We supply test equipment to touchscreen makers and their laboratories. They want a benchtop machine that wears a screen out by tapping it and by drawing lines on it with a loaded stylus, until a set count is reached.

1. Volume is 120 a year, at a middle price.
2. An operator teaches points and counts at the machine, without a computer.
3. The stylus load is 100 to 800 g, in steps of 50 g or finer. It must stay constant over glass that is uneven by 1 mm either way.
4. Lines run up to 180 mm left to right and 120 mm front to back, clear of whatever holds the sample, at up to 50 mm/s.
5. At least 90 taps a minute at 800 g, lifting 10 mm or more.
6. Samples are 0.5 to 20 mm thick, of any outline in that range, and are held without special fixtures.
7. Our customers' stylus tips have an 8 mm shank.
8. Axis motors must be NEMA 23, which we stock: 47.14 mm hole square, 38.1 mm pilot, 8 mm shaft.
9. Supply is 230 V, at most 350 W, and shop air at 5 bar through a 6 mm tube.
10. It stays within 700 mm wide, 800 mm deep and 700 mm high, moving parts included. Two people lift it: 55 kg at most.
11. Someone will lean on whatever carries the stylus. 200 N downward must do no damage.
12. A stop button removes power from both axes and lifts the stylus. Restart needs a deliberate reset.
13. Fuses and sensor plugs are reached from the front. A motor is changed without rewiring.
14. The maker is a small sheet-metal and machining shop. It has no moulding, and money for dedicated tooling is short.

---

The working forces are small. Rubber on glass may drag with as much as the load itself, so I take 8 N sideways at the nib. The hard case is the person who leans on the machine: 200 N is 25 times the stylus load, and it sizes the structure.

**One arm over an open table**

The sample stays still and the stylus moves. A portal with a guide on each side would be stiffer, but it closes the right-hand side, where samples go in, and its two sides must be kept square. I choose one front-to-back module at the left of a fixed table, carrying a cross beam whose right end is free. The beam's motor hangs out to the left and balances part of it.

The free end lies 390 mm from the lower module's middle, so 200 N there gives 78 N m. The beam and head add roughly 14 N m. The rails are 67 mm apart with two blocks each: 92 / 0.067 / 2 = 690 N a block, plus about 80 N of direct weight. Miniature size 12 blocks are rated 2.84 kN. In the beam, counting only 40 mm of each 5 mm side wall, 200 N at 340 mm from the nearest mounting screws gives about 3 MPa and 0.03 mm of bending.

A 15 mm upright on a 12 mm saddle carries the beam, with two gussets behind it. The overhanging weight and the 200 N tip the upright forward with about 15 N m. Its own foot is only 15 mm deep, with three screws in the middle: 15 / 0.0075 = 2,000 N. The gussets' foot screws stand 33 and 57 mm behind the front edge and take most of that.

**The same module twice**

Both axes use one module, so the shop builds 240 alike. Its body is 6063 extrusion, 462 mm long. Milled from solid, each body would start as about 8 kg of aluminium and end mostly as chips. Dies for body and cover are the one piece of tooling I ask for; they serve about 110 m of each profile a year.

A belt on a 40 mm pulley circumference would move 0.2 mm per full motor step, which is coarse for a drawn line. A 16 x 5 ball screw moves 0.025 mm and needs 600 rpm for 50 mm/s. There the motor gives 0.73 N m: 2π x 0.73 x 0.9 / 0.005 = 820 N. At low speed 1.1 N m gives 1,240 N. The axis needs under 100 N for drag, friction and gentle acceleration, so the stocked motor is far larger than the job. The price is a beam that can crush a hand.

Two 7001 angular contact bearings hold the screw at the motor end; a 6000 floats at the other. Both bearing blocks stand on the seats that carry the rails, and a key on the motor plate lies there too, which keeps motor, screw and rails in line. A milled 6061 carriage reaches out through slots beside a fixed cover, so the screw stays covered. Slotted sensors leave 200 mm of travel between them, and rubber buffers stand at 217 mm.

**Weight, not a spring**

A 2 N/mm spring would change an 8 N load by a quarter for each millimetre of unevenness. A force-controlled actuator needs a sensor and a loop. A dead weight needs neither. The stylus rod slides in a ball bush with 4 mm of float, and the glass feels only the rod and what is stacked on it. The bare stylus weighs 76 g. Rings of 25, 50, 100 and 200 g and two post weights of 300 and 500 g, which slip over the rod, reach 801 g in steps of 25 g.

A 10 mm air cylinder raises and lowers the arm. With its 4 mm rod it lifts 66 mm² x 0.5 MPa = 33 N, against about 10 N of arm and full stylus. Fixed orifices right at its ports hold it to about 80 mm/s down and 68 mm/s up. A stroke of 15 mm each way takes 15/80 + 15/68 = 0.41 s, and 90 taps a minute allow 0.67 s.

The stylus stands 28 mm beside the arm's guide rod, so 8 N of front-to-back drag turns the arm with 0.22 N m. A round rod can't resist that, so a second shaft runs in a bush in the arm's tail. The cylinder pulls through a coupler that floats sideways and so bears no side load.

Sample thickness is set by hand. A slide with 41 mm of travel hangs on an M10 x 1.25 screw, kept to the head plate by a T-shaped brass nut; a gib takes up its side play and locks it.

**Holding samples of any size**

The table is 10 mm 6061 with 80 blind M5 threads, 50 mm apart across and 45 mm along. It is also the lid of the electrics, so each hole keeps a 1.4 mm floor. Four screw clamps bolt to this grid. Their jaws travel 46 mm, just more than one row, so no sample depth falls between two positions. The jaws run 0.1 mm above the table and still grip 0.4 mm of the thinnest glass.

**Cabinet, wiring and air**

The cabinet is 1.5 mm steel, laser cut, bent, welded and powder coated, which needs no press tools. Plates, blocks and most head pieces are milled from 6061; round pieces are turned. Motors, screws, rails, bearings, cylinder, valve, controller and display are bought.

The stop button opens both channels of a safety relay. Its contacts cut the supply to each motor drive and to the valve, which then sends air to lift the stylus. It resets only from the display. The beam's motor cable, sensor leads and two 4 mm tubes run through a drag chain on the left. Each motor unplugs at an M12 connector. Taking off the front panel opens a 312 x 144 mm window to the 24 V fuses, breaker and sensor plugs. A fuse in the mains inlet would sit on the rear wall, out of reach from the front, so the inlet has none and the 6 A breaker protects the mains side. The leads and filter ahead of it rely on the building's own fuse, which may be 16 A at most.

Assembly follows the same layers: cabinet, then a chassis wired on the bench, then the table with its module, the saddle and upright, the beam, and last the head. Dowels locate each joint from table to head plate, so an exchanged module returns to its place.

**Check against the brief**

- Price: not costed; the two extrusion dies must be priced first, as tooling money is short. Volume: no moulds are needed, but the shop's hours for 120 a year are still to be worked out.
- Teaching at the machine: the 7 inch touch display and the controller allow it; their program is still to be written.
- Stylus load: range and steps met, 76 to 801 g in steps of 25 g. The 4 mm float covers the unevenness; how far friction in the bush changes the load is to be tested.
- Lines: met, 200 mm across and 138 mm front to back. The second stroke is also 200 mm, but its front part lies over the front jaws and the table's edge.
- Speed: met, 50 mm/s at 600 rpm, with 820 N against a need of under 100 N.
- Taps: to be tested. I estimate 107 full strokes a minute at 800 g. Lift is at least 11 mm.
- Samples: the height slide covers 0.5 to 20 mm, and the jaws suit straight edges at front and back. But 0.5 mm glass 138 mm deep bows at about 50 N between two pairs of jaws, so the clamps need a force limit. The jaws act only in that direction, so other outlines need swivelling or sideways jaws, which are to be designed and tested.
- Tip shank and motor face: met, with an 8.02 mm bore for the tip, and a 47.14 mm hole square, 38.2 mm pilot bore and 8 mm coupling bore for the motor.
- Supply: met. Fuses limit the steady load to 10 A at 24 V, 240 W, or about 280 W from the mains at 85% efficiency. The regulator's inlet takes the 6 mm air tube.
- Size: met without the hood that is asked for below. It is 632 mm wide, 602 mm high at the top setting, and about 706 mm deep with the tube loop fully forward. That leaves the hood 68 mm in width, 98 mm in height and 94 mm in depth; its fit, open and shut, is to be checked.
- Mass: met without the hood, 47 kg by estimate. Whether the hood keeps to the 8 kg that are left is to be checked.
- 200 N lean: met for the beam and its rails by the sums above; the sag from the rail blocks, and a lean on the head itself, are to be tested.
- Stop: met, as long as there is air to lift the stylus. Reset: the relay waits for the display's key, but the program behind that key is not written yet.
- Service: met for the 24 V fuses, the mains breaker and the sensor plugs, which are reached through the front window. Each motor unplugs as drawn; whether those in stock have the M12 socket must be asked of the buyer.

Some weak spots stay open. The stylus bush works near its limit: I estimate an equivalent load of 256 N against 274 N at full drag, so its life must be tested and a longer barrel with two bushes worked out. The landing speed can't be adjusted. There are no encoders, so a lost step shows only at the next homing. Clamps can stand inside the stroke, and only a taught window keeps the stylus off them; what such a blow does to the head must be worked out. At a full stall each buffer takes 620 N, about 8 MPa on its rubber. That is more than such buffers bear, so they must grow or the motor current must come down. The beam has no guard, so each installation needs its own risk assessment. That alone won't save a hand, so guarding is missed: before release the machine must get a clear hood over all that moves, within the brief's size and mass, open or shut, which stops the axes and lifts the stylus when it is opened. Points are taught with it shut, and it must leave the stop button free, although the tube loop comes forward above the panel. Still to be worked out are how the hood opens within 700 mm of height, how it clears the drag chain and the tube loop, and how its switch joins both channels of the safety relay. The model has neither the hood nor its opening stop.

design.py (build123d, millimetres) builds the pieces and their assembly, and ends with product, the parts list, where each made piece names the folder of its shop programs. Its other words: bodies: what moves as one, the first standing still; joins: how the copies of a body hold; joints: a tree, each at 0 in the pose drawn; stops: copies that meet at the end of a range; loops: pins that close a linkage; couples: gears, screws, belts and cables; followers: pushed along until they touch; cables: drawn only; order: each copy with the way it comes from, and how far; show: about six seconds of the product at work; yearly: how many are made in a year; spec: the ratings, loads, sizes and flows of such a product; drives: what moves each axis; tools: tool points with their payload; tolerances: datums, sizes and fits that matter, by piece. Part 1 of 4:

FILE: design.py
"""Click and scribe life tester for touchscreens: a cantilevered XY robot with an air-driven, weighted stylus."""
import math
from itertools import accumulate

from build123d import *


# ---------------------------------------------------------------- threads and holes
PITCH = {3: 0.5, 4: 0.7, 5: 0.8, 6: 1, 8: 1, 10: 1.25, 12: 1.75}  # M8 and M10 are fine threads
CLEAR = {3: 3.4, 4: 4.5, 5: 5.5, 6: 6.6}
CBORE = {3: 6.5, 4: 8, 5: 10, 6: 11}
CSINK = {3: 6.72, 4: 8.96, 5: 11.2}  # ISO 10642 heads
CLINCH = {3: (4.2, 6.3, 1.5), 4: (5.4, 7.9, 2), 6: (8.7, 11, 4)}  # hole, body, height
STANDOFF = {3: 4.2, 4: 7.1}
RUN_OUT = 3  # pitches of drilled hole under a blind thread
THREAD_DEEP = {3: 8, 4: 11, 5: 13, 6: 13}  # of blind threads, unless the piece is too thin
LEAD_IN = 0.5
DOWEL, DOWEL_TIGHT, DOWEL_SLIP, DOWEL_L, DOWEL_DEEP = 4, 3.98, 4.02, 10, 7  # dowels are pressed into one piece and slide into the other
DOWEL_SEAT = DOWEL_L / 2  # the floor of this blind hole stops the press
DOWEL_SLOT = (7, 4.05)  # of each pair, one dowel meets a round hole and the other a slot that points at it

# ---------------------------------------------------------------- cabinet
SHEET, BEND_R = 1.5, 1.5
WIDTH, DEPTH = 490, 550
CABINET_Z, CREASE_Z, CABINET_TOP, CREASE_Y = 50, 120, 305, -76
SLOPE = math.degrees(math.atan2(-CREASE_Y, CABINET_TOP - CREASE_Z))
TOP_FLANGE, SIDE_FLANGE, RELIEF = 24, 20, 2
FEET = [(x, y) for y in (-52, 520) for x in (-207, 207)]
WELD_NUT_HOLE, FOOT_PLATE, FOOT_PLATE_T = 15, (66, 44), 3
PANEL_DOWN = 101  # along the slope, from the top edge to the panel's middle
RECESS_W, RECESS_H, RECESS_D = 345, 172, 8.5
TRAY_WINDOW, TRAY_CORNER = (312, 144), 12
PANEL_W, PANEL_H, PANEL_T = 340, 167, 2
PANEL_SCREWS = [(x, y) for x in (-162, 162) for y in (-77, 77)]
DISPLAY_AT, DISPLAY_CUT = (-45, 0), (192, 138)  # standard cut-out of a 7 inch touch panel
STOP_AT, STOP_HOLE = (110, 34), 22.3  # standard hole of a 22 mm button
SWITCH_AT, SWITCH_HOLE = (110, -46), 23
REGULATOR_AT, REGULATOR_HOLES = (92, 162), [(-20, 25), (20, 25)]  # y and z on the left wall
AIR_GROMMET_AT, LOOM_GROMMET_AT, GROMMET = (185, 162), (330, 217), (20, 15, 25)  # hole, bore, flange
DOOR_AT, DOOR = (-10, 178), (260, 180)  # x and z on the rear wall
REAR_COVER = (300, 210)
COVER_SCREWS = [(x, y) for x in (-141, 141) for y in (-80, 80)]
VENT, VENT_PITCH, VENT_COUNT = (50, 5), (70, 12), (3, 8)
INLET_AT, INLET_CUT, INLET_SCREWS = (190, 110), (27.5, 47.5), (-20, 20)  # IEC C14 module
FAN_AT, FAN_P, FAN_BORE, GRILLE_PITCH = (190, 225), 71.5, 76, 8
GRILLE = [(k * GRILLE_PITCH, 2 * round(math.sqrt((FAN_BORE / 2) ** 2 - (k * GRILLE_PITCH) ** 2)) - 4) for k in range(-4, 5)]  # height, length
GLAND_AT, GLAND_HOLE = (-187, 235), 16.2
EARTH_STUDS = [(220, 430), (220, 400)]  # the incoming earth has the first to itself
PANEL_EARTH, COVER_EARTH = (142, -6), (0, -68)

# ---------------------------------------------------------------- chassis
CHASSIS_Y, CHASSIS, CHASSIS_T, CHASSIS_LIFT = 295, (400, 410), 2, 10
CHASSIS_TOP = CABINET_Z + CHASSIS_LIFT + CHASSIS_T
CHASSIS_SCREWS = [(x, y) for x in (-188, 188) for y in (102, 488)]
DIN_AT, DIN_L, DIN_SCREWS = (52, 165), 288, (-100, 100)  # EN 60715 rail, 35 x 7.5
DIN_H = 7.5
PLC_X, RELAY_X, DRIVE_FUSE_X, LOGIC_FUSE_X, TERMINAL_X, BREAKER_X, END_STOP_X = -15, 62, 80, 91, 121, 166, (-85, 189)
DRIVES_AT, DRIVE_HOLES = [(5, 290), (135, 290)], (-56, 56)
SUPPLY_AT, SUPPLY_HOLES = (-65, 438), [(x, y) for x in (-75, 75) for y in (-25, 25)]
SUPPLY_PLATE, SUPPLY_EARS, HEAD_ROOM = (248, 70), (-116, 116), 10
SUPPLY_Z = CHASSIS_TOP + CHASSIS_T
EARTH_BAR_AT, EARTH_BAR, EARTH_BAR_HOLES = (155, 368), (76, 9, 7), (-32, 32)
FILTER_AT, FILTER_HOLES = (140, 440), (-37, 37)
VALVE_AT, VALVE_HOLES = (-150, 280), [(-8, -9), (8, -9)]
BOARD_AT, BOARD, BOARD_T, BOARD_LIFT = (-140, 160), (90, 70), 1.6, 10
BOARD_HOLES = [(x, y) for x in (-40, 40) for y in (-30, 30)]
SENSOR_PLUGS, SUPPLY_PLUG, RELAY_PLUG, PLC_PLUG, VALVE_PLUG = [(x, 25) for x in (-27, -9, 9, 27)], (-27, -26), (-12, -26), (21, -26), (2, -26)

# ---------------------------------------------------------------- table and clamps
TABLE_T = 10
TABLE_TOP = CABINET_TOP + TABLE_T
TABLE_SCREWS = [(x, y) for y in (10, DEPTH - 10) for x in (-234, 0, 234)]
GRID_X = [238 - 50 * k for k in range(8)]
GRID_Y = [22 + 45 * k for k in range(10)]  # the clamps act along y, and hold a sample sideways by friction
GRID_THREAD, GRID_DEEP = 7.2, 8.6  # blind, as the table is the lid of the electrics
LEAD_HOLE, LEAD_SEAL = 5, (8, 1, 8)  # the seal's flange, its thickness, and the sleeve's length
CLAMP_W, CLAMP_T, CLAMP_H, CLAMP_AXIS, CLAMP_BOLTS, CLAMP_BOLT_SEAT = 64, 12, 40, 22, (-25, 25), 6
CLAMP_RODS, CLAMP_ROD_D, CLAMP_ROD_L = (-15, 15), 6, 70
CLAMP_TRAVEL, CLAMP_PITCH, SCREW_D = 46, 1.5, 10
JAW_LIFT, JAW_DEEP = 0.1, 10
NOSE_D, NOSE_L, NOSE_GROOVE = 7, 9.8, (4.5, 3.9, 8.1)
STEM_D, STEM_IN, KNOB_BORE_DEEP = 6, 14, 16
HUB_D, SET_SCREW_UP = 18, 5
CLAMP_KNOB, HEIGHT_KNOB = (25, 20, 10), (31, 20, 12)  # diameter, length, length of the hub
CLAMPS = [(GRID_X[column] - CLAMP_BOLTS[1], GRID_Y[row], turn, advance) for column, row, turn, advance in ((6, 0, 0, 18), (3, 0, 0, 0), (5, 7, 180, 28), (2, 7, 180, 28))]

# ---------------------------------------------------------------- screw module: x along it from the idle end, z up from its base
HALF, WALL_TOP, WALL_IN, SHOULDER = 58, 57, 53, (55, 50)
END_T, BODY_L, MOTOR_PLATE_T, BOSS, BOSS_T = 5, 462, 12, 60, 11
BODY_END = END_T + BODY_L
MOTOR_FACE = BODY_END + MOTOR_PLATE_T + BOSS_T
AXIS_Z = 32
FLOOR, LEDGE_IN, LEDGE_TOP, SEAT_Z, SEAT_OUT = 5, 25.5, 35, 34, 39.5
LEDGE_UNDER, FOOT_T = 27, 8
WEB = [(LEDGE_IN, 19), (32.5, 12), (32.5, FLOOR)]
VOID = [(29.5, LEDGE_UNDER), (29.5, 20.7), (33.7, 16.5), (39.5, 16.5), (41.5, 14.5), (41.5, FOOT_T), (WALL_IN, FOOT_T), (WALL_IN, 12),
        (51.5, 13.5), (48.5, 13.5), (46.5, 15.5), (46.5, 20.5), (49.5, 23.5), (49.5, LEDGE_UNDER)]
GROOVE_Z, GROOVE_MOUTH, GROOVE_W, GROOVE_LIP, GROOVE_DEEP = 26, 3.4, 5.8, 1.5, 4.6  # T-slot for ISO 4032 M3 nuts
PORTS, PORT_DEEP = [(s * y, z) for s in (-1, 1) for y, z in ((37, 12), (51, 18))], 14  # blind threads in the section's solid lobes
MOUNT_Y, Y_MOUNTS, X_MOUNTS = 45, (50, 195, 340, 440), (340, 390, 440)
BODY_DOWEL, BODY_SLOTS = 440, (50, 340)
Y_DOWELS, X_DOWELS = ((slot, BODY_DOWEL) for slot in BODY_SLOTS)
KEY_L, KEY_H, SEAT_PLAY = 3, 10, 0.05  # the motor plate's key lies on the rail seats, as the bearing blocks do
COVER_HALF, COVER_EDGE, CROWN, COVER_T, COVER_LIP, LAND_HALF, LAND_Z = 46, 70, 76, 2, 67, 18, 72
COVER_HOLE_Y, COVER_HEAD_Z = 12.5, 75.3
COVER_SEAM = 0.5  # between each sawn end of the cover and its end plate
RAIL_Y, RAIL_L, RAIL_PITCH, RAIL_MID, RAIL_H = 33.5, 350, 25, 209.5, 13
RAIL_HOLES = [RAIL_MID + (k - 6.5) * RAIL_PITCH for k in range(14)]
BLOCK_X, BLOCK_HOLES = 44, (15, 20)
BLOCKS = [(x, y) for y in (-RAIL_Y, RAIL_Y) for x in (-BLOCK_X, BLOCK_X)]
BLOCK_SCREWS = [(x + a * BLOCK_HOLES[0] / 2, y + b * BLOCK_HOLES[1] / 2) for x, y in BLOCKS for a in (-1, 1) for b in (-1, 1)]
IDLE_AT, IDLE_T, FIXED_AT, FIXED_T = 19, 20, 402.5, 25  # middles and thicknesses of the bearing blocks
IDLE_SCREWS, FIXED_SCREWS = (0,), (-6.5, 6.5)
BLOCK_FOOT, BLOCK_LOW, EAR_TOP, EAR_SEAT, CORNER_R = 19.5, 10, 64, 46, 5.5
IDLE_BORE, FIXED_BORE, BEARING_W, SHOULDER_T, SHOULDER_BORE = 26, 28, 8, 7, 22.5  # bearings 6000 and 7001
CAP_D, CAP_T, CAP_SPIGOT, CAP_PCD = 44, 4, 2.7, 36  # the flange stands off the block, so that the spigot clamps the narrowest matched pair too
SPACER_D, SPACER_L, JOURNAL = 16, 7, 12
BUFFER_Y, BUFFER_Z, BUFFER_D, BUFFER_L, BUFFER_DEEP = 25, 56, 10, 10, 8
SCREW_SHOULDER = FIXED_AT - FIXED_T / 2 + SHOULDER_T
BALL_LEAD, BALL_L, NUT_D, NUT_PCD = 5, 371, 28, 38  # ball screw 16 x 5, DIN 69051 nut
CARRIAGE_L, WING_IN, WING_OUT, WING_UNDER, PAD_Z = 124, 47, 63, 58, 78
SLAB_HALF, SLAB_UNDER, SLAB_TOP, BLOCK_SCREW_SEAT = 51, SEAT_Z + RAIL_H, 66, 60
CHANNEL_HALF, CHANNEL_TOP = 19.5, 53
PAD_Y, PAD_HOLES, PAD_DEEP = 56, (-54.5, -31, 0, 31, 54.5), 12
PAD_DOWELS = (-43, 43)
HOUSING_L, HOUSING_HALF, HOUSING_LOW, HOUSING_FACE = 40, 19, 12, 15
HOUSING_SCREWS, HOUSING_SCREW_SEAT, HOUSING_SCREW_DEEP = [(x, y) for x in (-19, -6) for y in (-14, 14)], 61, 9.5
FLAG_HOLES, FLAG_Z, FLAG_T, FLAG_TAB, FLAG_BLADE, FLAG_DROP = (-18, -6, 6), 64, 2, (20, 10), 12, 23
FLAG_PITCH, FLAG_SCREW_DEEP = FLAG_HOLES[1] - FLAG_HOLES[0], 6
TRAVEL = (IDLE_AT + IDLE_T / 2 + BUFFER_L + CARRIAGE_L / 2, FIXED_AT - FIXED_T / 2 - BUFFER_L - CARRIAGE_L / 2)
MOTOR_S, MOTOR_L, MOTOR_P, MOTOR_PILOT = 56.4, 100, 47.14, 38.1  # NEMA 23 face
PLUG_AT, PLUG_THREAD, PLUG_ON, PLUG_D, PLUG_L, SOCKET_L = 10, 12, 8, 14.5, 32, 10  # M12 connector to IEC 61076-2-101, from the motor's rear end
COUPLING_AT, COUPLING_L, COUPLING_SCREWS = 465, 34, (-12, 12)
SENSOR_HOLES, SENSOR_EAR, SENSOR_LEAD = (-9.5, 9.5), 4, (-12, 5)
SENSOR_SPAN = 212  # leaves 200 of travel, and the flag stays in the beam up to each buffer

# ---------------------------------------------------------------- where the modules stand
Y_X, Y_FRONT, Y_CARRIAGE, Y_FLAG = -187, 24, 282, -12
X_RIGHT, X_BACK, X_Z, X_CARRIAGE, X_FLAG = 203, 321, 503, 227, 0
Y_SENSORS, X_SENSORS = ([RAIL_MID + flag + s * SENSOR_SPAN / 2 for s in (-1, 1)] for flag in (Y_FLAG, X_FLAG))
PLATE_T = 12
SADDLE_Y, SADDLE_Z = Y_FRONT + Y_CARRIAGE, TABLE_TOP + PAD_Z
SADDLE_FRONT, SADDLE_REAR = -64, 96
SADDLE_SCREWS = [(x, y) for x in (-PAD_Y, PAD_Y) for y in (*PAD_HOLES[1:3], PAD_HOLES[4])]
UPRIGHT_T, UPRIGHT_H, UPRIGHT_SCREWS, UPRIGHT_DOWELS = 15, 152, (-45, 0, 45), (-56, 56)
UPRIGHT_MID = X_BACK + UPRIGHT_T / 2 - SADDLE_Y
BEAM_UP = X_Z - SADDLE_Z - PLATE_T
GUSSET_X, GUSSET, GUSSET_LAND = (-25, 25), (60, 120), 12
GUSSET_FOOT_SCREWS, GUSSET_BACK_SCREWS = (18, 42), (30, 85)
BRACKET, BRACKET_T, BRACKET_AT, BRACKET_SCREW = (66, 22), 4, (-252, 251), 24
CHAIN_X, CHAIN_PITCH, CHAIN_W, CHAIN_H = -272, 21, 28, 19
CHAIN_SLOPES = (14, 24, 32, 35, 37, 43, 58, 78, 98, 118, 137, 152, 163, 170, 174, 177, 179)  # of each link, down from forward
CHAIN_START = (240, SADDLE_Z + PLATE_T - CHAIN_H / 2)
CHAIN_PINS = list(accumulate(CHAIN_SLOPES, lambda p, a: (p[0] - CHAIN_PITCH * math.cos(math.radians(a)), p[1] - CHAIN_PITCH * math.sin(math.radians(a))), initial=CHAIN_START))
CHAIN_END_HOLES = [(12, -4.5), (18, 4.5)]  # from the pin, along and across
ANGLE_LEG, ANGLE_T, ANGLE_L, ANGLE_HOLES, ANGLE_DROP = 40, 4, 36, (-10, 10), 26
ANGLE_Y, ANGLE_Z = CHAIN_PINS[-1][0] + 19, CHAIN_PINS[-1][1] - CHAIN_H / 2
TIE_MOUNTS, TIE_Y = (-201, -33), 312
LOOM_ARCH = [(-300, 292, 394, 260), (-340, 312, 406, 245), (-372, 332, 432, 210), (-378, 340, 473, 160), (-348, 336, 514, 135), (-317, 328, 542, 130), (-285, 320, 562, 112),
             (-246, 315, 569, 95)]  # points of the loom behind the X motor, and the angle at which its outside lies
TUBE_LOOP = [(11, 280, 582), (36, 231, 583), (41, 191, 581), (36, 151, 570), (20, 117, 555), (3, 96, 535)]  # with slack for the whole X travel
TUBE_FORK = (-13, 92, 513)  # where the two tubes part

# ---------------------------------------------------------------- head: heights from the floor, as set
HEAD_X, HEAD_FACE = X_RIGHT - X_CARRIAGE, X_BACK - PAD_Z - PLATE_T
HEAD_SCREWS = [(x, y) for x in PAD_HOLES if x for y in (-PAD_Y, PAD_Y)]
SLIDE_W, SLIDE_D, SLIDE_H, SLIDE_BAR, WINDOW_W, WINDOW_R = 37, 26, 76, 10, 20, 3.2
NECK_W, NECK_D, SLIDE_PLAY = 12, 8, 0.1
NECK_TOLERANCE = 0.03  # on the depth of the slide's lips, which run between the head plate and the nut's shoulders
GIB, GIB_T, GIB_GAP, GIB_PLAY, GIB_Z = (60, 16), 1.5, 0.3, 0.02, 32
GIB_SCREWS, GIB_DOG = (18, 35, 52), (2.5, 1.1)  # at any height one of them lies behind the nut, and locks the slide
HEIGHT_AXIS = 17  # ahead of the head plate
NUT_Z, NUT_H, NUT_SCREWS, NUT_SCREW_DEEP = 461, 21, (5, 16), 9.5
NUT_CHAMFER = 1  # round the nut's top: it clears the round corners of the slide's window
NUT_SUNK, NUT_PLAY, POCKET_R = 2, 0.03, 3.5  # a pocket in the head plate holds the nut's neck plumb
SHELF_Z, SHELF_T, SHELF_L, SHELF_SIDE = 437, 15, 83, 2.5
SLIDE_Z = SHELF_Z + SHELF_T
SHELF_SCREWS = [(x, y) for x in (-14.25, 14.25) for y in (-20.5, -5.5)]
PLAIN_BUSH = (6, 10, 10, 14, 2)  # bore, outside, length, flange, its thickness
END_PLAY = 0.3  # of the height screw between the bushes' flanges; the slide's weight takes it up
THREAD_L = SLIDE_H - SLIDE_BAR - 2 * PLAIN_BUSH[4] - END_PLAY
SLEEVE_D, SLEEVE_L, LOWER_JOURNAL = 8, 37, 9
TOOL_AXIS, CYLINDER_X, GUIDE_X, STYLUS_X = 71, -7, 11, 39
STROKE, FLOAT = 15, 4
NOSE_SCREW_Z, BRASS_TIP = 10, (1.9, 0.9)
NOTCH_W, NOTCH_DEEP = 16, 3  # room in the shelf for a socket wrench on the lower air fitting
ARM_Z, ARM_T, ARM_W = 416, 8, 22
ROD_D, ROD_L, CYLINDER_NOSE = 8, 110, 8
CYLINDER_L, CYLINDER_CAP, CYLINDER_PORTS, CYLINDER_NOSE_L, PISTON_ROD_OUT = 60, 12, (5.5, 54.5), 8, 28  # stock pen cylinder of the CJ2 pattern, bore 10
BALL_BUSH_D, BALL_BUSH_L, BALL_BUSH_SPAN = 15, 24, 17.5  # LM8UU
TAIL_Y, TAIL_CORNER, TAIL_SHAFT_L, TAIL_TIGHT, TAIL_DEEP = 30, 3.2, 50, 7.97, 11  # the arm's second guide, under the shelf; at any height it passes over the Y sensors
BARREL_D, BARREL_Z, BARREL_H = 18, 410, 26  # the arm's two barrels hold their ball bushes over the whole length
BARREL_BORE, BARREL_LIP, LIP_BORE = BALL_BUSH_D + 0.03, 1.5, 8.5  # each bush stands on the lip, in retaining compound
COUPLER_FLATS, COUPLER_H, COUPLER_D, COUPLER_HOLE, COUPLER_PLAY = 10, 8, 8, 8.5, 0.1  # it floats in the arm, so that the piston rod takes no side load
COUPLER_WASHER = (12, 4.3, 1)
COLLAR_D, COLLAR_H = 18, 5
# The bare stylus weighs 76 g, and 55 of its rod are free. Rings up to 275 g (49.3 high) go on the rod itself. For more, up to a load of 800 g,
# a post weight goes over the whole free rod and takes up to 225 g of rings (34.5 high) on its own post.
WEIGHT_D, WEIGHT_H = 24, 16  # 50 g
SPARE_D, SPARE_RINGS = 34, {25: 3.7, 100: 14.8, 200: 29.6}  # grams and heights
POST_WEIGHTS, POST_L, WEIGHT_BORE_DEEP = {300: (28, 63), 500: (34, 70.6)}, 45, 57  # grams, and each body's diameter and height
SPARE_WEIGHTS = [*SPARE_RINGS, *POST_WEIGHTS]
SPARES_AT = [(42 * k + 35, 524) for k in range(len(SPARE_WEIGHTS))]
HOLDER_D, HOLDER_L, HOLDER_SCREWS, HOLDER_TURN = 18, 29, (5, 18, 25), -20
HOLDER_Z = BARREL_Z - FLOAT - HOLDER_L
TIP_L, TIP_IN, NIB_H = 33, 9, 3.5
NIB_PEG, NIB_SQUEEZE = (4, 5), 0.4
HEIGHT_RANGE = (NUT_Z + NUT_H - (SLIDE_Z + SLIDE_H - SLIDE_BAR - PLAIN_BUSH[4]), NUT_Z - SLIDE_Z - PLAIN_BUSH[4])

LOW, HIGH = (Align.CENTER, Align.CENTER, Align.MIN), (Align.CENTER, Align.CENTER, Align.MAX)
PX, NX, PY, NY, PZ, NZ = (1, 0, 0), (-1, 0, 0), (0, 1, 0), (0, -1, 0), (0, 0, 1), (0, 0, -1)


def aim(point, way, x=None):
    """A place at the point whose z runs the given way."""
    return Location(Plane(origin=point, x_dir=x, z_dir=way))


def on(way, points):
    """Places on a face that looks the given way."""
    return [aim(p, way) for p in points]


def ring(diameter, angles=(45, 135, 225, 315)):
    return [(diameter / 2 * math.cos(math.radians(a)), diameter / 2 * math.sin(math.radians(a))) for a in angles]


def square(side):
    return [(a * side / 2, b * side / 2) for a in (-1, 1) for b in (-1, 1)]


def both_sides(half):
    """A closed outline from its right half."""
    return [*half, *[(-a, b) for a, b in reversed(half) if a]]


def drilled(d, depth):
    Cylinder(d / 2, depth, align=HIGH, mode=Mode.SUBTRACT)


def tapped(d, depth=None):
    """A blind thread, with the tap drill's run-out under it."""
    depth = depth or THREAD_DEEP[d]
    drilled(d, depth)
    drilled(d - PITCH[d], depth + RUN_OUT * PITCH[d])


def counterbored(d, seat, depth):
    drilled(CBORE[d], seat)
    drilled(CLEAR[d], depth)


def countersunk(d, depth, proud=0):
    """The seat of an ISO 10642 head; the cone runs on by proud above it."""
    with Locations((0, 0, proud)):
        Cone(0, CSINK[d] / 2 + proud, CSINK[d] / 2 + proud, align=HIGH, mode=Mode.SUBTRACT)
    drilled(CLEAR[d], depth)


def bored(d, depth):
    """A seat with a lead-in."""
    drilled(d, depth)
    Cone(d / 2, d / 2 + LEAD_IN, LEAD_IN, align=HIGH, mode=Mode.SUBTRACT)


def pocketed(part, outline, depth):
    """A milled seat with a lead-in, under an outline that lies on the piece's face."""
    face = outline.faces()[0]
    extrude(outline, amount=-depth, mode=Mode.SUBTRACT)
    chamfer(part.edges(Select.LAST).group_by(Axis(face.center(), face.normal_at()))[-1], LEAD_IN)


def dowel_slot(at, toward):
    """In an underside, pointing at the other dowel."""
    with BuildSketch(Plane(origin=at, x_dir=Vector(toward) - Vector(at), z_dir=NZ)) as outline:
        SlotOverall(*DOWEL_SLOT)
    return outline.sketch


def dowel_seats(part, hole, *slots, depth=DOWEL_DEEP):
    """A round hole and its slots, in the underside."""
    with Locations(aim(hole, NZ)):
        bored(DOWEL_SLIP, depth)
    for slot in slots:
        pocketed(part, dowel_slot(slot, hole), depth)


def turned(profile):
    """Revolves an outline of radii and heights about z."""
    with BuildSketch(Plane.XZ) as section:
        Polygon(*profile, align=None)
    revolve(section.sketch, axis=Axis.Z)


def corners_at(sketch, points):
    return [v for v in sketch.vertices() if any(math.dist((v.X, v.Y), p) < 0.01 for p in points)]


# ================================================================ cabinet
def strip(path):
    """The section of a bent sheet; the path is its outer face, and the metal lies to the left."""
    ways = [(Vector(b) - Vector(a)).normalized() for a, b in zip(path, path[1:])]
    left = [Vector(-w.Y, w.X) for w in ways]
    inner = [Vector(p) + (a + b) * (SHEET / (1 + a.dot(b))) for p, a, b in zip(path, [left[0], *left], [*left, left[-1]])]
    inner = [(p.X, p.Y) for p in inner]
    with BuildSketch() as section:
        Polygon(*path, *inner[::-1], align=None)
        fillet(corners_at(section, path[1:-1]), BEND_R + SHEET)
        fillet(corners_at(section, inner[1:-1]), BEND_R)
    return section.sketch


def shifted(origin, offsets):
    return [(origin[0] + o, origin[1]) if isinstance(o, (int, float)) else (origin[0] + o[0], origin[1] + o[1]) for o in offsets]


SIDE_OUTLINE = [(CREASE_Y, CABINET_Z), (DEPTH, CABINET_Z), (DEPTH, CABINET_TOP), (0, CABINET_TOP), (CREASE_Y, CREASE_Z)]
FLANGE_FROM, FLANGE_TO = TOP_FLANGE + RELIEF, DEPTH - TOP_FLANGE - RELIEF
RELIEF_DEEP = BEND_R + 2 * SHEET
FLOOR_HOLES = [*[(p, WELD_NUT_HOLE) for p in FEET], *[(p, STANDOFF[4]) for p in CHASSIS_SCREWS], *[(p, 4) for p in EARTH_STUDS]]
WALL_NUTS = [*shifted(REGULATOR_AT, REGULATOR_HOLES), *shifted((ANGLE_Y, ANGLE_Z - ANGLE_DROP), ANGLE_HOLES)]
WALL_HOLES = [*[(p, CLINCH[4][0]) for p in WALL_NUTS], (AIR_GROMMET_AT, GROMMET[0]), (LOOM_GROMMET_AT, GROMMET[0])]
INSIDE = WIDTH / 2 - SHEET
FLOOR_TOP = CABINET_Z + SHEET
FOOT_CORNER = 2  # clears the tub's bend
SLOPE_PLANE = Plane(origin=(0, -PANEL_DOWN * math.sin(math.radians(SLOPE)), CABINET_TOP - PANEL_DOWN * math.cos(math.radians(SLOPE))),
                    x_dir=PX, z_dir=(0, -math.cos(math.radians(SLOPE)), math.sin(math.radians(SLOPE))))
REAR_NUTS = shifted(DOOR_AT, COVER_SCREWS)
FAN_SCREWS = shifted(FAN_AT, square(FAN_P))
REAR_HOLES = [*[(p, CLINCH[4][0]) for p in REAR_NUTS], *[(p, CLEAR[4]) for p in FAN_SCREWS], *[(p, CLEAR[3]) for p in shifted(INLET_AT, INLET_SCREWS)], (GLAND_AT, GLAND_HOLE)]


def make_cabinet_tub():
    """Floor and both sides, with flanges under the table."""
    half = WIDTH / 2
    with BuildPart() as tub:
        with BuildSketch(Plane.XZ.offset(-CREASE_Y)):
            add(strip([(-half, CABINET_TOP), (-half, CABINET_Z), (half, CABINET_Z), (half, CABINET_TOP)]))
        extrude(amount=CREASE_Y - DEPTH)
        with BuildSketch(Plane.YZ):
            Polygon(*SIDE_OUTLINE, align=None)
        extrude(amount=WIDTH, both=True, mode=Mode.INTERSECT)
        with Locations((0, DEPTH / 2, CABINET_TOP)):
            Box(WIDTH, DEPTH - 2 * TOP_FLANGE, RELIEF_DEEP, align=HIGH, mode=Mode.SUBTRACT)
        with BuildSketch(Plane.XZ.offset(-FLANGE_FROM)):
            add(strip([(SIDE_FLANGE - half, CABINET_TOP), (-half, CABINET_TOP), (-half, CABINET_TOP - RELIEF_DEEP)]))
            mirror(about=Plane.YZ)
        extrude(amount=FLANGE_FROM - FLANGE_TO)
        for (x, y), d in FLOOR_HOLES:
            with Locations((x, y, FLOOR_TOP)):
                drilled(d, SHEET)
        for (y, z), d in WALL_HOLES:
            with Locations(aim((-half, y, z), NX)):
                drilled(d, SHEET)
    return tub.part


def make_foot_plate():
    """Welded into a corner of the floor, it carries a foot's load to the walls."""
    with BuildPart() as plate:
        with BuildSketch():
            RectangleRounded(*FOOT_PLATE, 3)
            Circle(WELD_NUT_HOLE / 2, mode=Mode.SUBTRACT)
        extrude(amount=FOOT_PLATE_T)
    return plate.part


def end_wall(path, table_y):
    """A wall between the tub's sides; its top flange carries three of the table's screws."""
    with BuildSketch(Plane.YZ) as section:
        add(strip(path))
    wall = extrude(section.sketch, amount=INSIDE, both=True)
    chamfer(wall.edges().group_by(Axis.Z)[0].filter_by(Axis.Y), FOOT_CORNER)
    with Locations(*[(x, y, CABINET_TOP) for x, y in TABLE_SCREWS if y == table_y]):
        drilled(CLINCH[6][0], SHEET)


def make_cabinet_front():
    with BuildPart() as front:
        end_wall([(TOP_FLANGE, CABINET_TOP), (0, CABINET_TOP), (CREASE_Y, CREASE_Z), (CREASE_Y, FLOOR_TOP)], TABLE_SCREWS[0][1])
        with BuildSketch(SLOPE_PLANE):
            RectangleRounded(RECESS_W, RECESS_H, 1)
        extrude(amount=-SHEET, mode=Mode.SUBTRACT)
    return front.part


def rear_openings():
    with BuildSketch() as openings:
        with Locations(DOOR_AT):
            RectangleRounded(*DOOR, 6)
        with Locations(INLET_AT):
            RectangleRounded(*INLET_CUT, 2)
        for up, length in GRILLE:
            with Locations((FAN_AT[0], FAN_AT[1] + up)):
                SlotOverall(length, VENT[1])
        for place, d in REAR_HOLES:
            with Locations(place):
                Circle(d / 2)
    return openings.sketch


def make_cabinet_rear():
    with BuildPart() as rear:
        end_wall([(DEPTH, FLOOR_TOP), (DEPTH, CABINET_TOP), (DEPTH - TOP_FLANGE, CABINET_TOP)], TABLE_SCREWS[-1][1])
        with BuildSketch(Plane.XZ.offset(-DEPTH)):
            add(rear_openings())
        extrude(amount=SHEET, mode=Mode.SUBTRACT)
    return rear.part


TRAY_OUTLINE = [(a * (TRAY_WINDOW[0] / 2 - c), b * (TRAY_WINDOW[1] / 2 - d)) for a, b in ((1, 1), (-1, 1), (-1, -1), (1, -1))
                for c, d in ((0, TRAY_CORNER), (TRAY_CORNER, 0))[::a * b]]


TRAY_HALF, TRAY_NOTCH = (RECESS_W / 2 + SHEET, RECESS_H / 2 + SHEET), BEND_R + SHEET + 0.5


def make_panel_tray():
    """Welded behind the front's window, it forms the panel's recess; its floor's top is z = 0."""
    rim, (long, short) = RECESS_D - SHEET, TRAY_HALF
    with BuildPart() as tray:
        with BuildSketch(Plane.XZ):
            add(strip([(-long, rim), (-long, -SHEET), (long, -SHEET), (long, rim)]))
        extrude(amount=short - TRAY_NOTCH, both=True)
        with BuildSketch(Plane.YZ):
            add(strip([(-short, rim), (-short, -SHEET), (short, -SHEET), (short, rim)]))
        extrude(amount=long - TRAY_NOTCH, both=True)
        with BuildSketch():
            Polygon(*TRAY_OUTLINE, align=None)
            with Locations(*PANEL_SCREWS):
                Circle(CLINCH[4][0] / 2)
        extrude(amount=-SHEET, mode=Mode.SUBTRACT)
    return tray.part


def make_front_panel():
    with BuildPart() as panel:
        with BuildSketch():
            RectangleRounded(PANEL_W, PANEL_H, 1)
            with Locations(DISPLAY_AT):
                RectangleRounded(*DISPLAY_CUT, 1, mode=Mode.SUBTRACT)
            with Locations(STOP_AT):
                Circle(STOP_HOLE / 2, mode=Mode.SUBTRACT)
            with Locations(SWITCH_AT):
                Circle(SWITCH_HOLE / 2, mode=Mode.SUBTRACT)
            with Locations(*PANEL_SCREWS):
                Circle(CLEAR[4] / 2, mode=Mode.SUBTRACT)
        extrude(amount=PANEL_T)
    return panel.part


def make_rear_cover():
    with BuildPart() as cover:
        with BuildSketch():
            RectangleRounded(*REAR_COVER, 4)
            with GridLocations(*VENT_PITCH, *VENT_COUNT):
                SlotOverall(*VENT, mode=Mode.SUBTRACT)
            with Locations(*COVER_SCREWS):
                Circle(CLEAR[4] / 2, mode=Mode.SUBTRACT)
        extrude(amount=SHEET)
    return cover.part


CHASSIS_NUTS = {4: [*shifted(DIN_AT, DIN_SCREWS), *[p for at in DRIVES_AT for p in shifted(at, DRIVE_HOLES)], *shifted(FILTER_AT, FILTER_HOLES),
                    *shifted(SUPPLY_AT, SUPPLY_EARS), *shifted(EARTH_BAR_AT, EARTH_BAR_HOLES)], 3: shifted(VALVE_AT, VALVE_HOLES)}
CHASSIS_HOLES = [*[(p, CLEAR[4]) for p in CHASSIS_SCREWS], *[(p, HEAD_ROOM) for p in shifted(SUPPLY_AT, SUPPLY_HOLES)], *[(p, CLINCH[d][0]) for d in CHASSIS_NUTS for p in CHASSIS_NUTS[d]],
                 *[(p, STANDOFF[3]) for p in shifted(BOARD_AT, BOARD_HOLES)]]


def make_chassis():
    with BuildPart() as chassis:
        with BuildSketch():
            with Locations((0, CHASSIS_Y)):
                RectangleRounded(*CHASSIS, 5)
            for place, d in CHASSIS_HOLES:
                with Locations(place):
                    Circle(d / 2, mode=Mode.SUBTRACT)
        extrude(amount=CHASSIS_T)
    return chassis.part


def make_supply_plate():
    """The power supply is screwed to it from below, and comes off the chassis with it from above."""
    with BuildPart() as plate:
        with BuildSketch():
            RectangleRounded(*SUPPLY_PLATE, 5)
            with Locations(*SUPPLY_HOLES, *[(x, 0) for x in SUPPLY_EARS]):
                Circle(CLEAR[4] / 2, mode=Mode.SUBTRACT)
        extrude(amount=CHASSIS_T)
    return plate.part


def make_interface_board():
    with BuildPart() as board:
        with BuildSketch():
            Rectangle(*BOARD)
            with Locations(*BOARD_HOLES):
                Circle(1.6, mode=Mode.SUBTRACT)
        extrude(amount=BOARD_T)
    return board.part


# ================================================================ table and clamps
GRID = [(x, y) for y in GRID_Y for x in GRID_X]
TABLE_MOUNTS = [(Y_X + s * MOUNT_Y, Y_FRONT + u) for u in Y_MOUNTS for s in (-1, 1)]
TABLE_DOWELS = [(Y_X, Y_FRONT + u) for u in Y_DOWELS]
TABLE_LEADS = [(Y_X + HALF + SENSOR_LEAD[1], Y_FRONT + u) for u in Y_SENSORS]
TABLE_EARTH = (Y_X, 420)  # M4, under the Y module
TABLE_SEAT, MOUNT_SEAT = 6, 5.5


def make_table():
    with BuildPart() as table:
        with BuildSketch():
            with Locations((0, DEPTH / 2)):
                RectangleRounded(WIDTH, DEPTH, 2)
            with Locations(*TABLE_LEADS):
                Circle(LEAD_HOLE / 2, mode=Mode.SUBTRACT)
            with Locations(TABLE_EARTH):
                Circle(4 / 2, mode=Mode.SUBTRACT)
        extrude(amount=TABLE_T)
        with Locations(*[(x, y, TABLE_T) for x, y in GRID]):
            drilled(5, GRID_THREAD)
            drilled(5 - PITCH[5], GRID_DEEP)
        with Locations(*[(x, y, TABLE_T) for x, y in TABLE_DOWELS]):
            bored(DOWEL_TIGHT, DOWEL_SEAT)
        with Locations(*[(x, y, TABLE_T) for x, y in TABLE_SCREWS]):
            counterbored(6, TABLE_SEAT, TABLE_T)
        with Locations(*on(NZ, [(x, y, 0) for x, y in TABLE_MOUNTS])):
            counterbored(5, MOUNT_SEAT, TABLE_T)
    return table.part


CLAMP_ROD_HOLE, JAW_ROD_HOLE, JAW_NOSE_HOLE = CLAMP_ROD_D + 0.2, CLAMP_ROD_D + 0.1, NOSE_D + 0.2


def make_clamp_body():
    with BuildPart() as body:
        Box(CLAMP_W, CLAMP_T, CLAMP_H, align=LOW)
        with Locations(*[(x, 0, CLAMP_H) for x in CLAMP_BOLTS]):
            counterbored(5, CLAMP_BOLT_SEAT, CLAMP_H)
        with Locations(aim((0, -CLAMP_T / 2, CLAMP_AXIS), NY)):
            drilled(SCREW_D, CLAMP_T)
        with Locations(*on(NY, [(x, -CLAMP_T / 2, CLAMP_AXIS) for x in CLAMP_RODS])):
            drilled(CLAMP_ROD_HOLE, CLAMP_T)
    return body.part


def make_clamp_jaw():
    """Its back lies on y = 0; the table is z = 0. The lower edge of its face stays sharp, to take cover glass from 0.3 thick."""
    with BuildPart() as jaw:
        with Locations((0, CLAMP_T / 2, JAW_LIFT)):
            Box(CLAMP_W, CLAMP_T, CLAMP_H - JAW_LIFT, align=LOW)
        with Locations(aim((0, 0, CLAMP_AXIS), NY)):
            drilled(JAW_NOSE_HOLE, JAW_DEEP)
        with Locations(*on(NY, [(x, 0, CLAMP_AXIS) for x in CLAMP_RODS])):
            drilled(JAW_ROD_HOLE, JAW_DEEP)
        with Locations(*[(x, CLAMP_T / 2, CLAMP_H) for x in (0, *CLAMP_RODS)]):
            drilled(4, CLAMP_H - CLAMP_AXIS)
    return jaw.part


STEM_R, STEM_FLAT, STEM_FLAT_W = (STEM_D - 0.04) / 2, 0.5, 6  # the flat takes the knob's set screw
CLAMP_THREAD_L = CLAMP_T + CLAMP_TRAVEL


def stem_flat(start):
    with Locations((STEM_D / 2 - STEM_FLAT, 0, start + SET_SCREW_UP)):
        Box(STEM_D, STEM_D, STEM_FLAT_W, align=(Align.MIN, Align.CENTER, Align.CENTER), mode=Mode.SUBTRACT)


def make_clamp_screw():
    """Its thread starts on z = 0, the nose lies below."""
    root, near, far = NOSE_GROOVE
    end, r = CLAMP_THREAD_L + STEM_IN, SCREW_D / 2
    with BuildPart() as screw:
        turned([(0, -NOSE_L), (NOSE_D / 2 - LEAD_IN, -NOSE_L), (NOSE_D / 2, LEAD_IN - NOSE_L), (NOSE_D / 2, -far), (root / 2, -far), (root / 2, -near), (NOSE_D / 2, -near),
                (NOSE_D / 2, 0), (r - LEAD_IN, 0), (r, LEAD_IN), (r, CLAMP_THREAD_L - 1), (r - 1, CLAMP_THREAD_L), (STEM_R, CLAMP_THREAD_L),
                (STEM_R, end - LEAD_IN), (STEM_R - LEAD_IN, end), (0, end)])
        stem_flat(CLAMP_THREAD_L)
    return screw.part


def knob(d, length, hub):
    """The hub's face is z = 0."""
    top = hub + length
    with BuildPart() as part:
        turned([(0, 0), (HUB_D / 2 - LEAD_IN, 0), (HUB_D / 2, LEAD_IN), (HUB_D / 2, hub), (d / 2 - LEAD_IN, hub), (d / 2, hub + LEAD_IN), (d / 2, top - 1), (d / 2 - 1, top), (0, top)])
        with Locations(aim((0, 0, 0), NZ)):
            bored(STEM_D, KNOB_BORE_DEEP)
        with Locations(aim((HUB_D / 2, 0, SET_SCREW_UP), PX), aim((0, -HUB_D / 2, SET_SCREW_UP), NY)):
            drilled(4, HUB_D / 2)
    return part.part


def make_clamp_knob():
    return knob(*CLAMP_KNOB)


# ================================================================ screw module
def groove(side):
    """The T-slot in a side wall, upward."""
    low = [(HALF, -GROOVE_MOUTH), (HALF - GROOVE_LIP, -GROOVE_MOUTH), (HALF - GROOVE_LIP, -GROOVE_W), (HALF - GROOVE_DEEP, -GROOVE_W)]
    return [(side * y, GROOVE_Z + z / 2) for y, z in (*low, *[(y, -z) for y, z in reversed(low)])]


FLANK = [(HALF, SHOULDER[1]), (SHOULDER[0], WALL_TOP)]
BODY_SECTION = both_sides([(HALF, 0), *groove(1), *FLANK, (WALL_IN, WALL_TOP), (WALL_IN, LEDGE_TOP), (LEDGE_IN, LEDGE_TOP), *WEB])
BODY_VOIDS = [VOID, [(-y, z) for y, z in reversed(VOID)]]
BODY_MOUNTS = [(x, y) for x in sorted({*Y_MOUNTS, *X_MOUNTS}) for y in (-MOUNT_Y, MOUNT_Y)]
BODY_PINS = [(x, 0, 0) for x in (BODY_DOWEL, *BODY_SLOTS)]
RAIL_SCREWS = [(x, y) for y in (-RAIL_Y, RAIL_Y) for x in RAIL_HOLES]
LEDGE_SCREWS = [(at + x, y) for at, row in ((IDLE_AT, IDLE_SCREWS), (FIXED_AT, FIXED_SCREWS)) for x in row for y in (-RAIL_Y, RAIL_Y)]
COVER_HOLES = [(x, y) for x in (IDLE_AT, FIXED_AT) for y in (-COVER_HOLE_Y, COVER_HOLE_Y)]
MOTOR_HOLES = [(y, AXIS_Z + z) for y, z in square(MOTOR_P)]
CAP_HOLES = ring(CAP_PCD)
NUT_HOLES = ring(NUT_PCD)


def make_module_body():
    with BuildPart() as body:
        with BuildSketch(Plane.YZ.offset(END_T)):
            Polygon(*BODY_SECTION, align=None)
            for void in BODY_VOIDS:
                Polygon(*void, align=None, mode=Mode.SUBTRACT)
        extrude(amount=BODY_L)
        with Locations((END_T + BODY_L / 2, 0, SEAT_Z)):  # rail seats, with a shoulder outside each
            Box(BODY_L, 2 * SEAT_OUT, LEDGE_TOP - SEAT_Z, align=LOW, mode=Mode.SUBTRACT)
        with Locations(*[(x, y, SEAT_Z) for x, y in RAIL_SCREWS]):
            drilled(3, SEAT_Z - LEDGE_UNDER)
        with Locations(*[(x, y, SEAT_Z) for x, y in LEDGE_SCREWS]):
            drilled(4, SEAT_Z - LEDGE_UNDER)
        dowel_seats(body, *BODY_PINS, depth=FLOOR)
        with Locations(*[(x, y, FOOT_T) for x, y in BODY_MOUNTS]):
            drilled(5, FOOT_T)
        with Locations(*on(NX, [(END_T, y, z) for y, z in PORTS]), *on(PX, [(BODY_END, y, z) for y, z in PORTS])):
            tapped(4, PORT_DEEP)
    return body.part


def cover_section():
    with BuildSketch() as section:
        with BuildLine():
            ThreePointArc((COVER_HALF, COVER_EDGE), (0, CROWN), (-COVER_HALF, COVER_EDGE))
            for s in (-1, 1):
                Polyline((s * COVER_HALF, COVER_EDGE), (s * COVER_HALF, COVER_LIP), (s * (COVER_HALF - COVER_T), COVER_LIP), (s * (COVER_HALF - COVER_T), COVER_EDGE - 1.5))
                RadiusArc((s * (COVER_HALF - COVER_T), COVER_EDGE - 1.5), (s * (LAND_HALF + 1), LAND_Z + 1), -s * 177)
                Polyline((s * (LAND_HALF + 1), LAND_Z + 1), (s * LAND_HALF, LAND_Z), (0, LAND_Z))
        make_face()
    return section.sketch


def make_module_cover():
    with BuildPart() as cover:
        with BuildSketch(Plane.YZ.offset(END_T + COVER_SEAM)):
            add(cover_section())
        extrude(amount=BODY_L - 2 * COVER_SEAM)
        with Locations(*[(x, y, COVER_HEAD_Z) for x, y in COVER_HOLES]):
            countersunk(3, CROWN - LAND_Z, proud=1)
    return cover.part


def end_outline():
    with BuildSketch() as outline:
        with BuildLine():
            Polyline(*[(-y, z) for y, z in ((COVER_HALF, COVER_EDGE), (COVER_HALF, WALL_TOP), *FLANK[::-1], (HALF, 0))], (HALF, 0), *FLANK, (COVER_HALF, WALL_TOP), (COVER_HALF, COVER_EDGE))
            ThreePointArc((COVER_HALF, COVER_EDGE), (0, CROWN), (-COVER_HALF, COVER_EDGE))
        make_face()
        fillet(corners_at(outline, [(-COVER_HALF, WALL_TOP), (COVER_HALF, WALL_TOP)]), 3.2)
    return outline.sketch


def make_end_plate():
    with BuildPart() as plate:
        with BuildSketch(Plane.YZ):
            add(end_outline())
        extrude(amount=END_T)
        with Locations(*on(NX, [(0, y, z) for y, z in PORTS])):
            countersunk(4, END_T)
    return plate.part


PILOT_BORE, MOTOR_PLATE_SEAT = MOTOR_PILOT + 0.1, 4.5


def key_outline():
    with BuildSketch(Plane.YZ) as outline:
        with Locations((0, SEAT_Z + KEY_H / 2)):
            Rectangle(2 * (SEAT_OUT - SEAT_PLAY), KEY_H)
    return outline.sketch

def make_motor_plate():
    """Its inner face is x = 0."""
    face = MOTOR_PLATE_T + BOSS_T
    with BuildPart() as plate:
        with BuildSketch(Plane.YZ):
            add(end_outline())
        extrude(amount=MOTOR_PLATE_T)
        with BuildSketch(Plane.YZ.offset(MOTOR_PLATE_T)):
            with Locations((0, AXIS_Z)):
                RectangleRounded(BOSS, BOSS, 2)
        extrude(amount=BOSS_T)
        extrude(key_outline(), amount=-KEY_L)
        chamfer(plate.edges().group_by(Axis.X)[0], LEAD_IN)
        with Locations(aim((face, 0, AXIS_Z), PX)):
            bored(PILOT_BORE, face + KEY_L)
        with Locations(*on(PX, [(face, y, z) for y, z in MOTOR_HOLES])):
            tapped(5)
        with Locations(*on(PX, [(MOTOR_PLATE_T, y, z) for y, z in PORTS])):
            counterbored(4, MOTOR_PLATE_SEAT, MOTOR_PLATE_T)
    return plate.part


def block_outline():
    ear, step = SEAT_OUT - SEAT_PLAY, LAND_HALF + LAND_Z - EAR_TOP
    with BuildSketch() as outline:
        Polygon(*both_sides([(BLOCK_FOOT, BLOCK_LOW), (BLOCK_FOOT, SEAT_Z), (ear, SEAT_Z), (ear, EAR_TOP), (step, EAR_TOP), (LAND_HALF, LAND_Z)]), align=None)
        fillet(corners_at(outline, both_sides([(BLOCK_FOOT, SEAT_Z), (step, EAR_TOP)])), CORNER_R)
    return outline.sketch


def bearing_block(thick, screws, inward):
    """Stands across the ledges, carries the cover, and has the buffers on the side that looks inward."""
    with BuildSketch(Plane.YZ) as outline:
        add(block_outline())
    extrude(outline.sketch, amount=thick / 2, both=True)
    with Locations(*[(x, y, EAR_TOP) for x in screws for y in (-RAIL_Y, RAIL_Y)]):
        counterbored(4, EAR_TOP - EAR_SEAT, EAR_TOP - SEAT_Z)
    with Locations((0, -COVER_HOLE_Y, LAND_Z), (0, COVER_HOLE_Y, LAND_Z)):
        tapped(3)
    with Locations(*on((inward, 0, 0), [(inward * thick / 2, y, BUFFER_Z) for y in (-BUFFER_Y, BUFFER_Y)])):
        tapped(4, BUFFER_DEEP)


def make_idle_block():
    with BuildPart() as block:
        bearing_block(IDLE_T, IDLE_SCREWS, 1)
        with Locations(aim((IDLE_T / 2, 0, AXIS_Z), PX)):
            bored(IDLE_BORE, IDLE_T)
    return block.part


def make_fixed_block():
    with BuildPart() as block:
        bearing_block(FIXED_T, FIXED_SCREWS, -1)
        with Locations(aim((FIXED_T / 2, 0, AXIS_Z), PX)):
            bored(FIXED_BORE, FIXED_T - SHOULDER_T)
            drilled(SHOULDER_BORE, FIXED_T)
        with Locations(*on(PX, [(FIXED_T / 2, y, AXIS_Z + z) for y, z in CAP_HOLES])):
            tapped(3)
    return block.part


def make_bearing_cap():
    """Its spigot, below z = 0, clamps the outer rings."""
    spigot, bore = FIXED_BORE / 2 - 0.05, SHOULDER_BORE / 2
    with BuildPart() as cap:
        turned([(bore, -CAP_SPIGOT), (spigot - 0.3, -CAP_SPIGOT), (spigot, 0.3 - CAP_SPIGOT), (spigot, 0), (CAP_D / 2, 0), (CAP_D / 2, CAP_T - LEAD_IN), (CAP_D / 2 - LEAD_IN, CAP_T), (bore, CAP_T)])
        with Locations(*CAP_HOLES):
            Hole(CLEAR[3] / 2)
    return cap.part


def tube(outside, bore, length, edge=0.3):
    """A turned ring on z = 0 with its outer edges broken."""
    r = outside / 2
    turned([(bore / 2, 0), (r - edge, 0), (r, edge), (r, length - edge), (r - edge, length), (bore / 2, length)])


SPACER_BORE = JOURNAL + 0.1


def make_bearing_spacer():
    with BuildPart() as spacer:
        tube(SPACER_D, SPACER_BORE, SPACER_L)
    return spacer.part


def make_carriage():
    """Its wings come out through the slots beside the cover."""
    with BuildPart() as carriage:
        with BuildSketch(Plane.YZ):
            Polygon(*both_sides([(CHANNEL_HALF, CHANNEL_TOP), (CHANNEL_HALF, SLAB_UNDER), (SLAB_HALF, SLAB_UNDER), (SLAB_HALF, WING_UNDER), (WING_OUT, WING_UNDER),
                                 (WING_OUT, PAD_Z), (WING_IN, PAD_Z), (WING_IN, SLAB_TOP)]), align=None)
        extrude(amount=CARRIAGE_L / 2, both=True)
        with Locations(*[(x, y, PAD_Z) for x in PAD_HOLES for y in (-PAD_Y, PAD_Y)]):
            tapped(6, PAD_DEEP)
        with Locations(*[(x, PAD_Y, PAD_Z) for x in PAD_DOWELS]):
            bored(DOWEL_TIGHT, DOWEL_SEAT)
        with Locations(*[(x, y, SLAB_TOP) for x, y in BLOCK_SCREWS]):
            counterbored(3, SLAB_TOP - BLOCK_SCREW_SEAT, SLAB_TOP - SLAB_UNDER)
        with Locations(*[(x, y, SLAB_TOP) for x, y in HOUSING_SCREWS]):
            counterbored(4, SLAB_TOP - HOUSING_SCREW_SEAT, SLAB_TOP - CHANNEL_TOP)
        with Locations(*on(NY, [(x, -WING_OUT, FLAG_Z) for x in FLAG_HOLES])):
            tapped(3, FLAG_SCREW_DEEP)
    return carriage.part


def make_nut_housing():
    """In the carriage's coordinates."""
    with BuildPart() as housing:
        with Locations((HOUSING_FACE - HOUSING_L / 2, 0, HOUSING_LOW)):
            Box(HOUSING_L, 2 * HOUSING_HALF, CHANNEL_TOP - HOUSING_LOW, align=LOW)
        with Locations(aim((HOUSING_FACE, 0, AXIS_Z), PX)):
            bored(NUT_D, HOUSING_L)
        with Locations(*on(PX, [(HOUSING_FACE, y, AXIS_Z + z) for y, z in NUT_HOLES])):
            tapped(5)
        with Locations(*[(x, y, CHANNEL_TOP) for x, y in HOUSING_SCREWS]):
            tapped(4, HOUSING_SCREW_DEEP)
    return housing.part


def flag_outline():
    with BuildSketch() as outline:
        RectangleRounded(*FLAG_TAB, 1.5)
        Rectangle(FLAG_BLADE, FLAG_DROP, align=(Align.CENTER, Align.MAX))
        with Locations((-FLAG_PITCH / 2, 0), (FLAG_PITCH / 2, 0)):
            Circle(CLEAR[3] / 2, mode=Mode.SUBTRACT)
    return outline.sketch


def make_flag():
    with BuildPart() as flag:
        extrude(flag_outline(), amount=FLAG_T)
    return flag.part


# ================================================================ saddle
GUSSET_FRONT = UPRIGHT_MID + UPRIGHT_T / 2
SADDLE_GUSSET_SCREWS = [(x, GUSSET_FRONT + y) for x in GUSSET_X for y in GUSSET_FOOT_SCREWS]
SADDLE_BRACKET_SCREW = (BRACKET_AT[0] + BRACKET_SCREW - Y_X, BRACKET_AT[1] - SADDLE_Y)
SADDLE_PINS = [(-PAD_Y, y, 0) for y in PAD_DOWELS]
UPRIGHT_FOOT_PINS = [(x, UPRIGHT_T / 2, 0) for x in UPRIGHT_DOWELS]
UPRIGHT_MOUNTS = [(X_RIGHT - u - Y_X, BEAM_UP + s * MOUNT_Y) for u in X_MOUNTS for s in (-1, 1)]
UPRIGHT_PINS = [(X_RIGHT - u - Y_X, BEAM_UP) for u in X_DOWELS]
UPRIGHT_GUSSET_SCREWS = [(x, z) for x in GUSSET_X for z in GUSSET_BACK_SCREWS]
BRACKET_CHAIN_SCREWS = [(CHAIN_X + b - BRACKET_AT[0], CHAIN_START[0] + a - BRACKET_AT[1]) for a, b in CHAIN_END_HOLES]
ANGLE_CHAIN_SCREWS = [(-WIDTH / 2 - CHAIN_X - b, CHAIN_PINS[-1][0] + a - ANGLE_Y) for a, b in CHAIN_END_HOLES]
M6_SEAT, UPRIGHT_SEAT, M5_SEAT, M4_SEAT = 6, 6.5, 6, 4.4


def make_saddle():
    with BuildPart() as saddle:
        with Locations((0, (SADDLE_FRONT + SADDLE_REAR) / 2)):
            Box(2 * WING_OUT, SADDLE_REAR - SADDLE_FRONT, PLATE_T, align=LOW)
        with Locations(*[(x, y, PLATE_T) for x, y in SADDLE_SCREWS]):
            counterbored(6, M6_SEAT, PLATE_T)
        with Locations((*SADDLE_BRACKET_SCREW, PLATE_T)):
            drilled(5, PLATE_T)
        with Locations(*[(x, UPRIGHT_MID, PLATE_T) for x in UPRIGHT_DOWELS]):
            bored(DOWEL_TIGHT, DOWEL_SEAT)
        dowel_seats(saddle, *SADDLE_PINS)
        with Locations(*on(NZ, [(x, UPRIGHT_MID, 0) for x in UPRIGHT_SCREWS])):
            counterbored(6, UPRIGHT_SEAT, PLATE_T)
        with Locations(*on(NZ, [(x, y, 0) for x, y in SADDLE_GUSSET_SCREWS])):
            counterbored(5, M5_SEAT, PLATE_T)
    return saddle.part


def make_upright():
    """The X module is bolted to its front, y = 0."""
    with BuildPart() as upright:
        with Locations((0, UPRIGHT_T / 2)):
            Box(2 * WING_OUT, UPRIGHT_T, UPRIGHT_H, align=LOW)
        with Locations(*on(PY, [(x, UPRIGHT_T, z) for x, z in UPRIGHT_MOUNTS])):
            drilled(CLEAR[5], UPRIGHT_T)
        with Locations(*on(NY, [(x, 0, z) for x, z in UPRIGHT_PINS])):
            bored(DOWEL_TIGHT, DOWEL_SEAT)
        with Locations(*on(NY, [(x, 0, z) for x, z in UPRIGHT_GUSSET_SCREWS])):
            counterbored(5, M5_SEAT, UPRIGHT_T)
        with Locations(*on(NZ, [(x, UPRIGHT_T / 2, 0) for x in UPRIGHT_SCREWS])):
            tapped(6)
        dowel_seats(upright, *UPRIGHT_FOOT_PINS)
    return upright.part


GUSSET_OUTLINE = [(0, 0), (GUSSET[0], 0), (GUSSET[0], GUSSET_LAND), (GUSSET_LAND, GUSSET[1]), (0, GUSSET[1])]


def make_gusset():
    with BuildPart() as gusset:
        with BuildSketch(Plane.YZ):
            Polygon(*GUSSET_OUTLINE, align=None)
        extrude(amount=PLATE_T / 2, both=True)
        with Locations(*on(NZ, [(0, y, 0) for y in GUSSET_FOOT_SCREWS]), *on(NY, [(0, 0, z) for z in GUSSET_BACK_SCREWS])):
            tapped(5)
    return gusset.part


def make_chain_bracket():
    with BuildPart() as bracket:
        with BuildSketch():
            RectangleRounded(*BRACKET, 1)
            with Locations(*BRACKET_CHAIN_SCREWS):
                Circle(3 / 2, mode=Mode.SUBTRACT)
        extrude(amount=BRACKET_T)
        with Locations((BRACKET_SCREW, 0, BRACKET_T)):
            countersunk(5, BRACKET_T)
    return bracket.part


def make_chain_angle():
    """A length of stock angle about its heel; the leg along z lies on the cabinet's wall."""
    with BuildPart() as angle:
        with BuildSketch(Plane.XZ):
            Polygon((0, 0), (ANGLE_LEG, 0), (ANGLE_LEG, ANGLE_T), (ANGLE_T, ANGLE_T), (ANGLE_T, ANGLE_LEG), (0, ANGLE_LEG), align=None)
        extrude(amount=ANGLE_L / 2, both=True)
        with Locations(*[(x, y, ANGLE_T) for x, y in ANGLE_CHAIN_SCREWS]):
            drilled(3, ANGLE_T)
        with Locations(*on(NX, [(0, y, ANGLE_DROP) for y in ANGLE_HOLES])):
            drilled(CLEAR[4], ANGLE_T)
    return angle.part


# ================================================================ head: x from its middle, y from the head plate's face
HEAD_NUT_SCREWS = [(0, NUT_Z + z - X_Z) for z in NUT_SCREWS]
SHELF_OUTLINE = [(-SLIDE_W / 2, -0.5), (-SLIDE_W / 2, -SHELF_L), (SLIDE_W / 2 + SHELF_SIDE, -SHELF_L), (SLIDE_W / 2 + SHELF_SIDE, -0.5)]
HEAD_PINS = [(x, -PAD_Y, 0) for x in PAD_DOWELS]
NUT_NECK = NECK_W / 2 - 0.2
ROD_SEAT, WEIGHT_BORE, SLEEVE_BORE = ROD_D + 0.02, ROD_D + 0.2, STEM_D + 0.1


def nut_pocket():
    with BuildSketch(Plane.XY.offset(PLATE_T)) as outline:
        with Locations((0, NUT_Z + NUT_H / 2 - X_Z)):
            RectangleRounded(2 * NUT_NECK + NUT_PLAY, NUT_H + 2 * POCKET_R, POCKET_R)
    return outline.sketch


def make_head_plate():
    """Its back is z = 0."""
    with BuildPart() as plate:
        Box(CARRIAGE_L, 2 * WING_OUT, PLATE_T, align=LOW)
        with Locations(*[(x, y, PLATE_T) for x, y in HEAD_SCREWS]):
            counterbored(6, M6_SEAT, PLATE_T)
        with Locations(*on(NZ, [(x, y, 0) for x, y in HEAD_NUT_SCREWS])):
            counterbored(4, M4_SEAT, PLATE_T)
        pocketed(plate, nut_pocket(), NUT_SUNK)
        dowel_seats(plate, *HEAD_PINS)
    return plate.part


def window(width, beyond=0):
    """The slide's window, open at the bottom."""
    with BuildSketch() as outline:
        with Locations((0, -beyond)):
            Rectangle(width, SLIDE_H - SLIDE_BAR + beyond, align=(Align.CENTER, Align.MIN))
        fillet(outline.vertices().group_by(Axis.Y)[-1], WINDOW_R)
    return outline.sketch
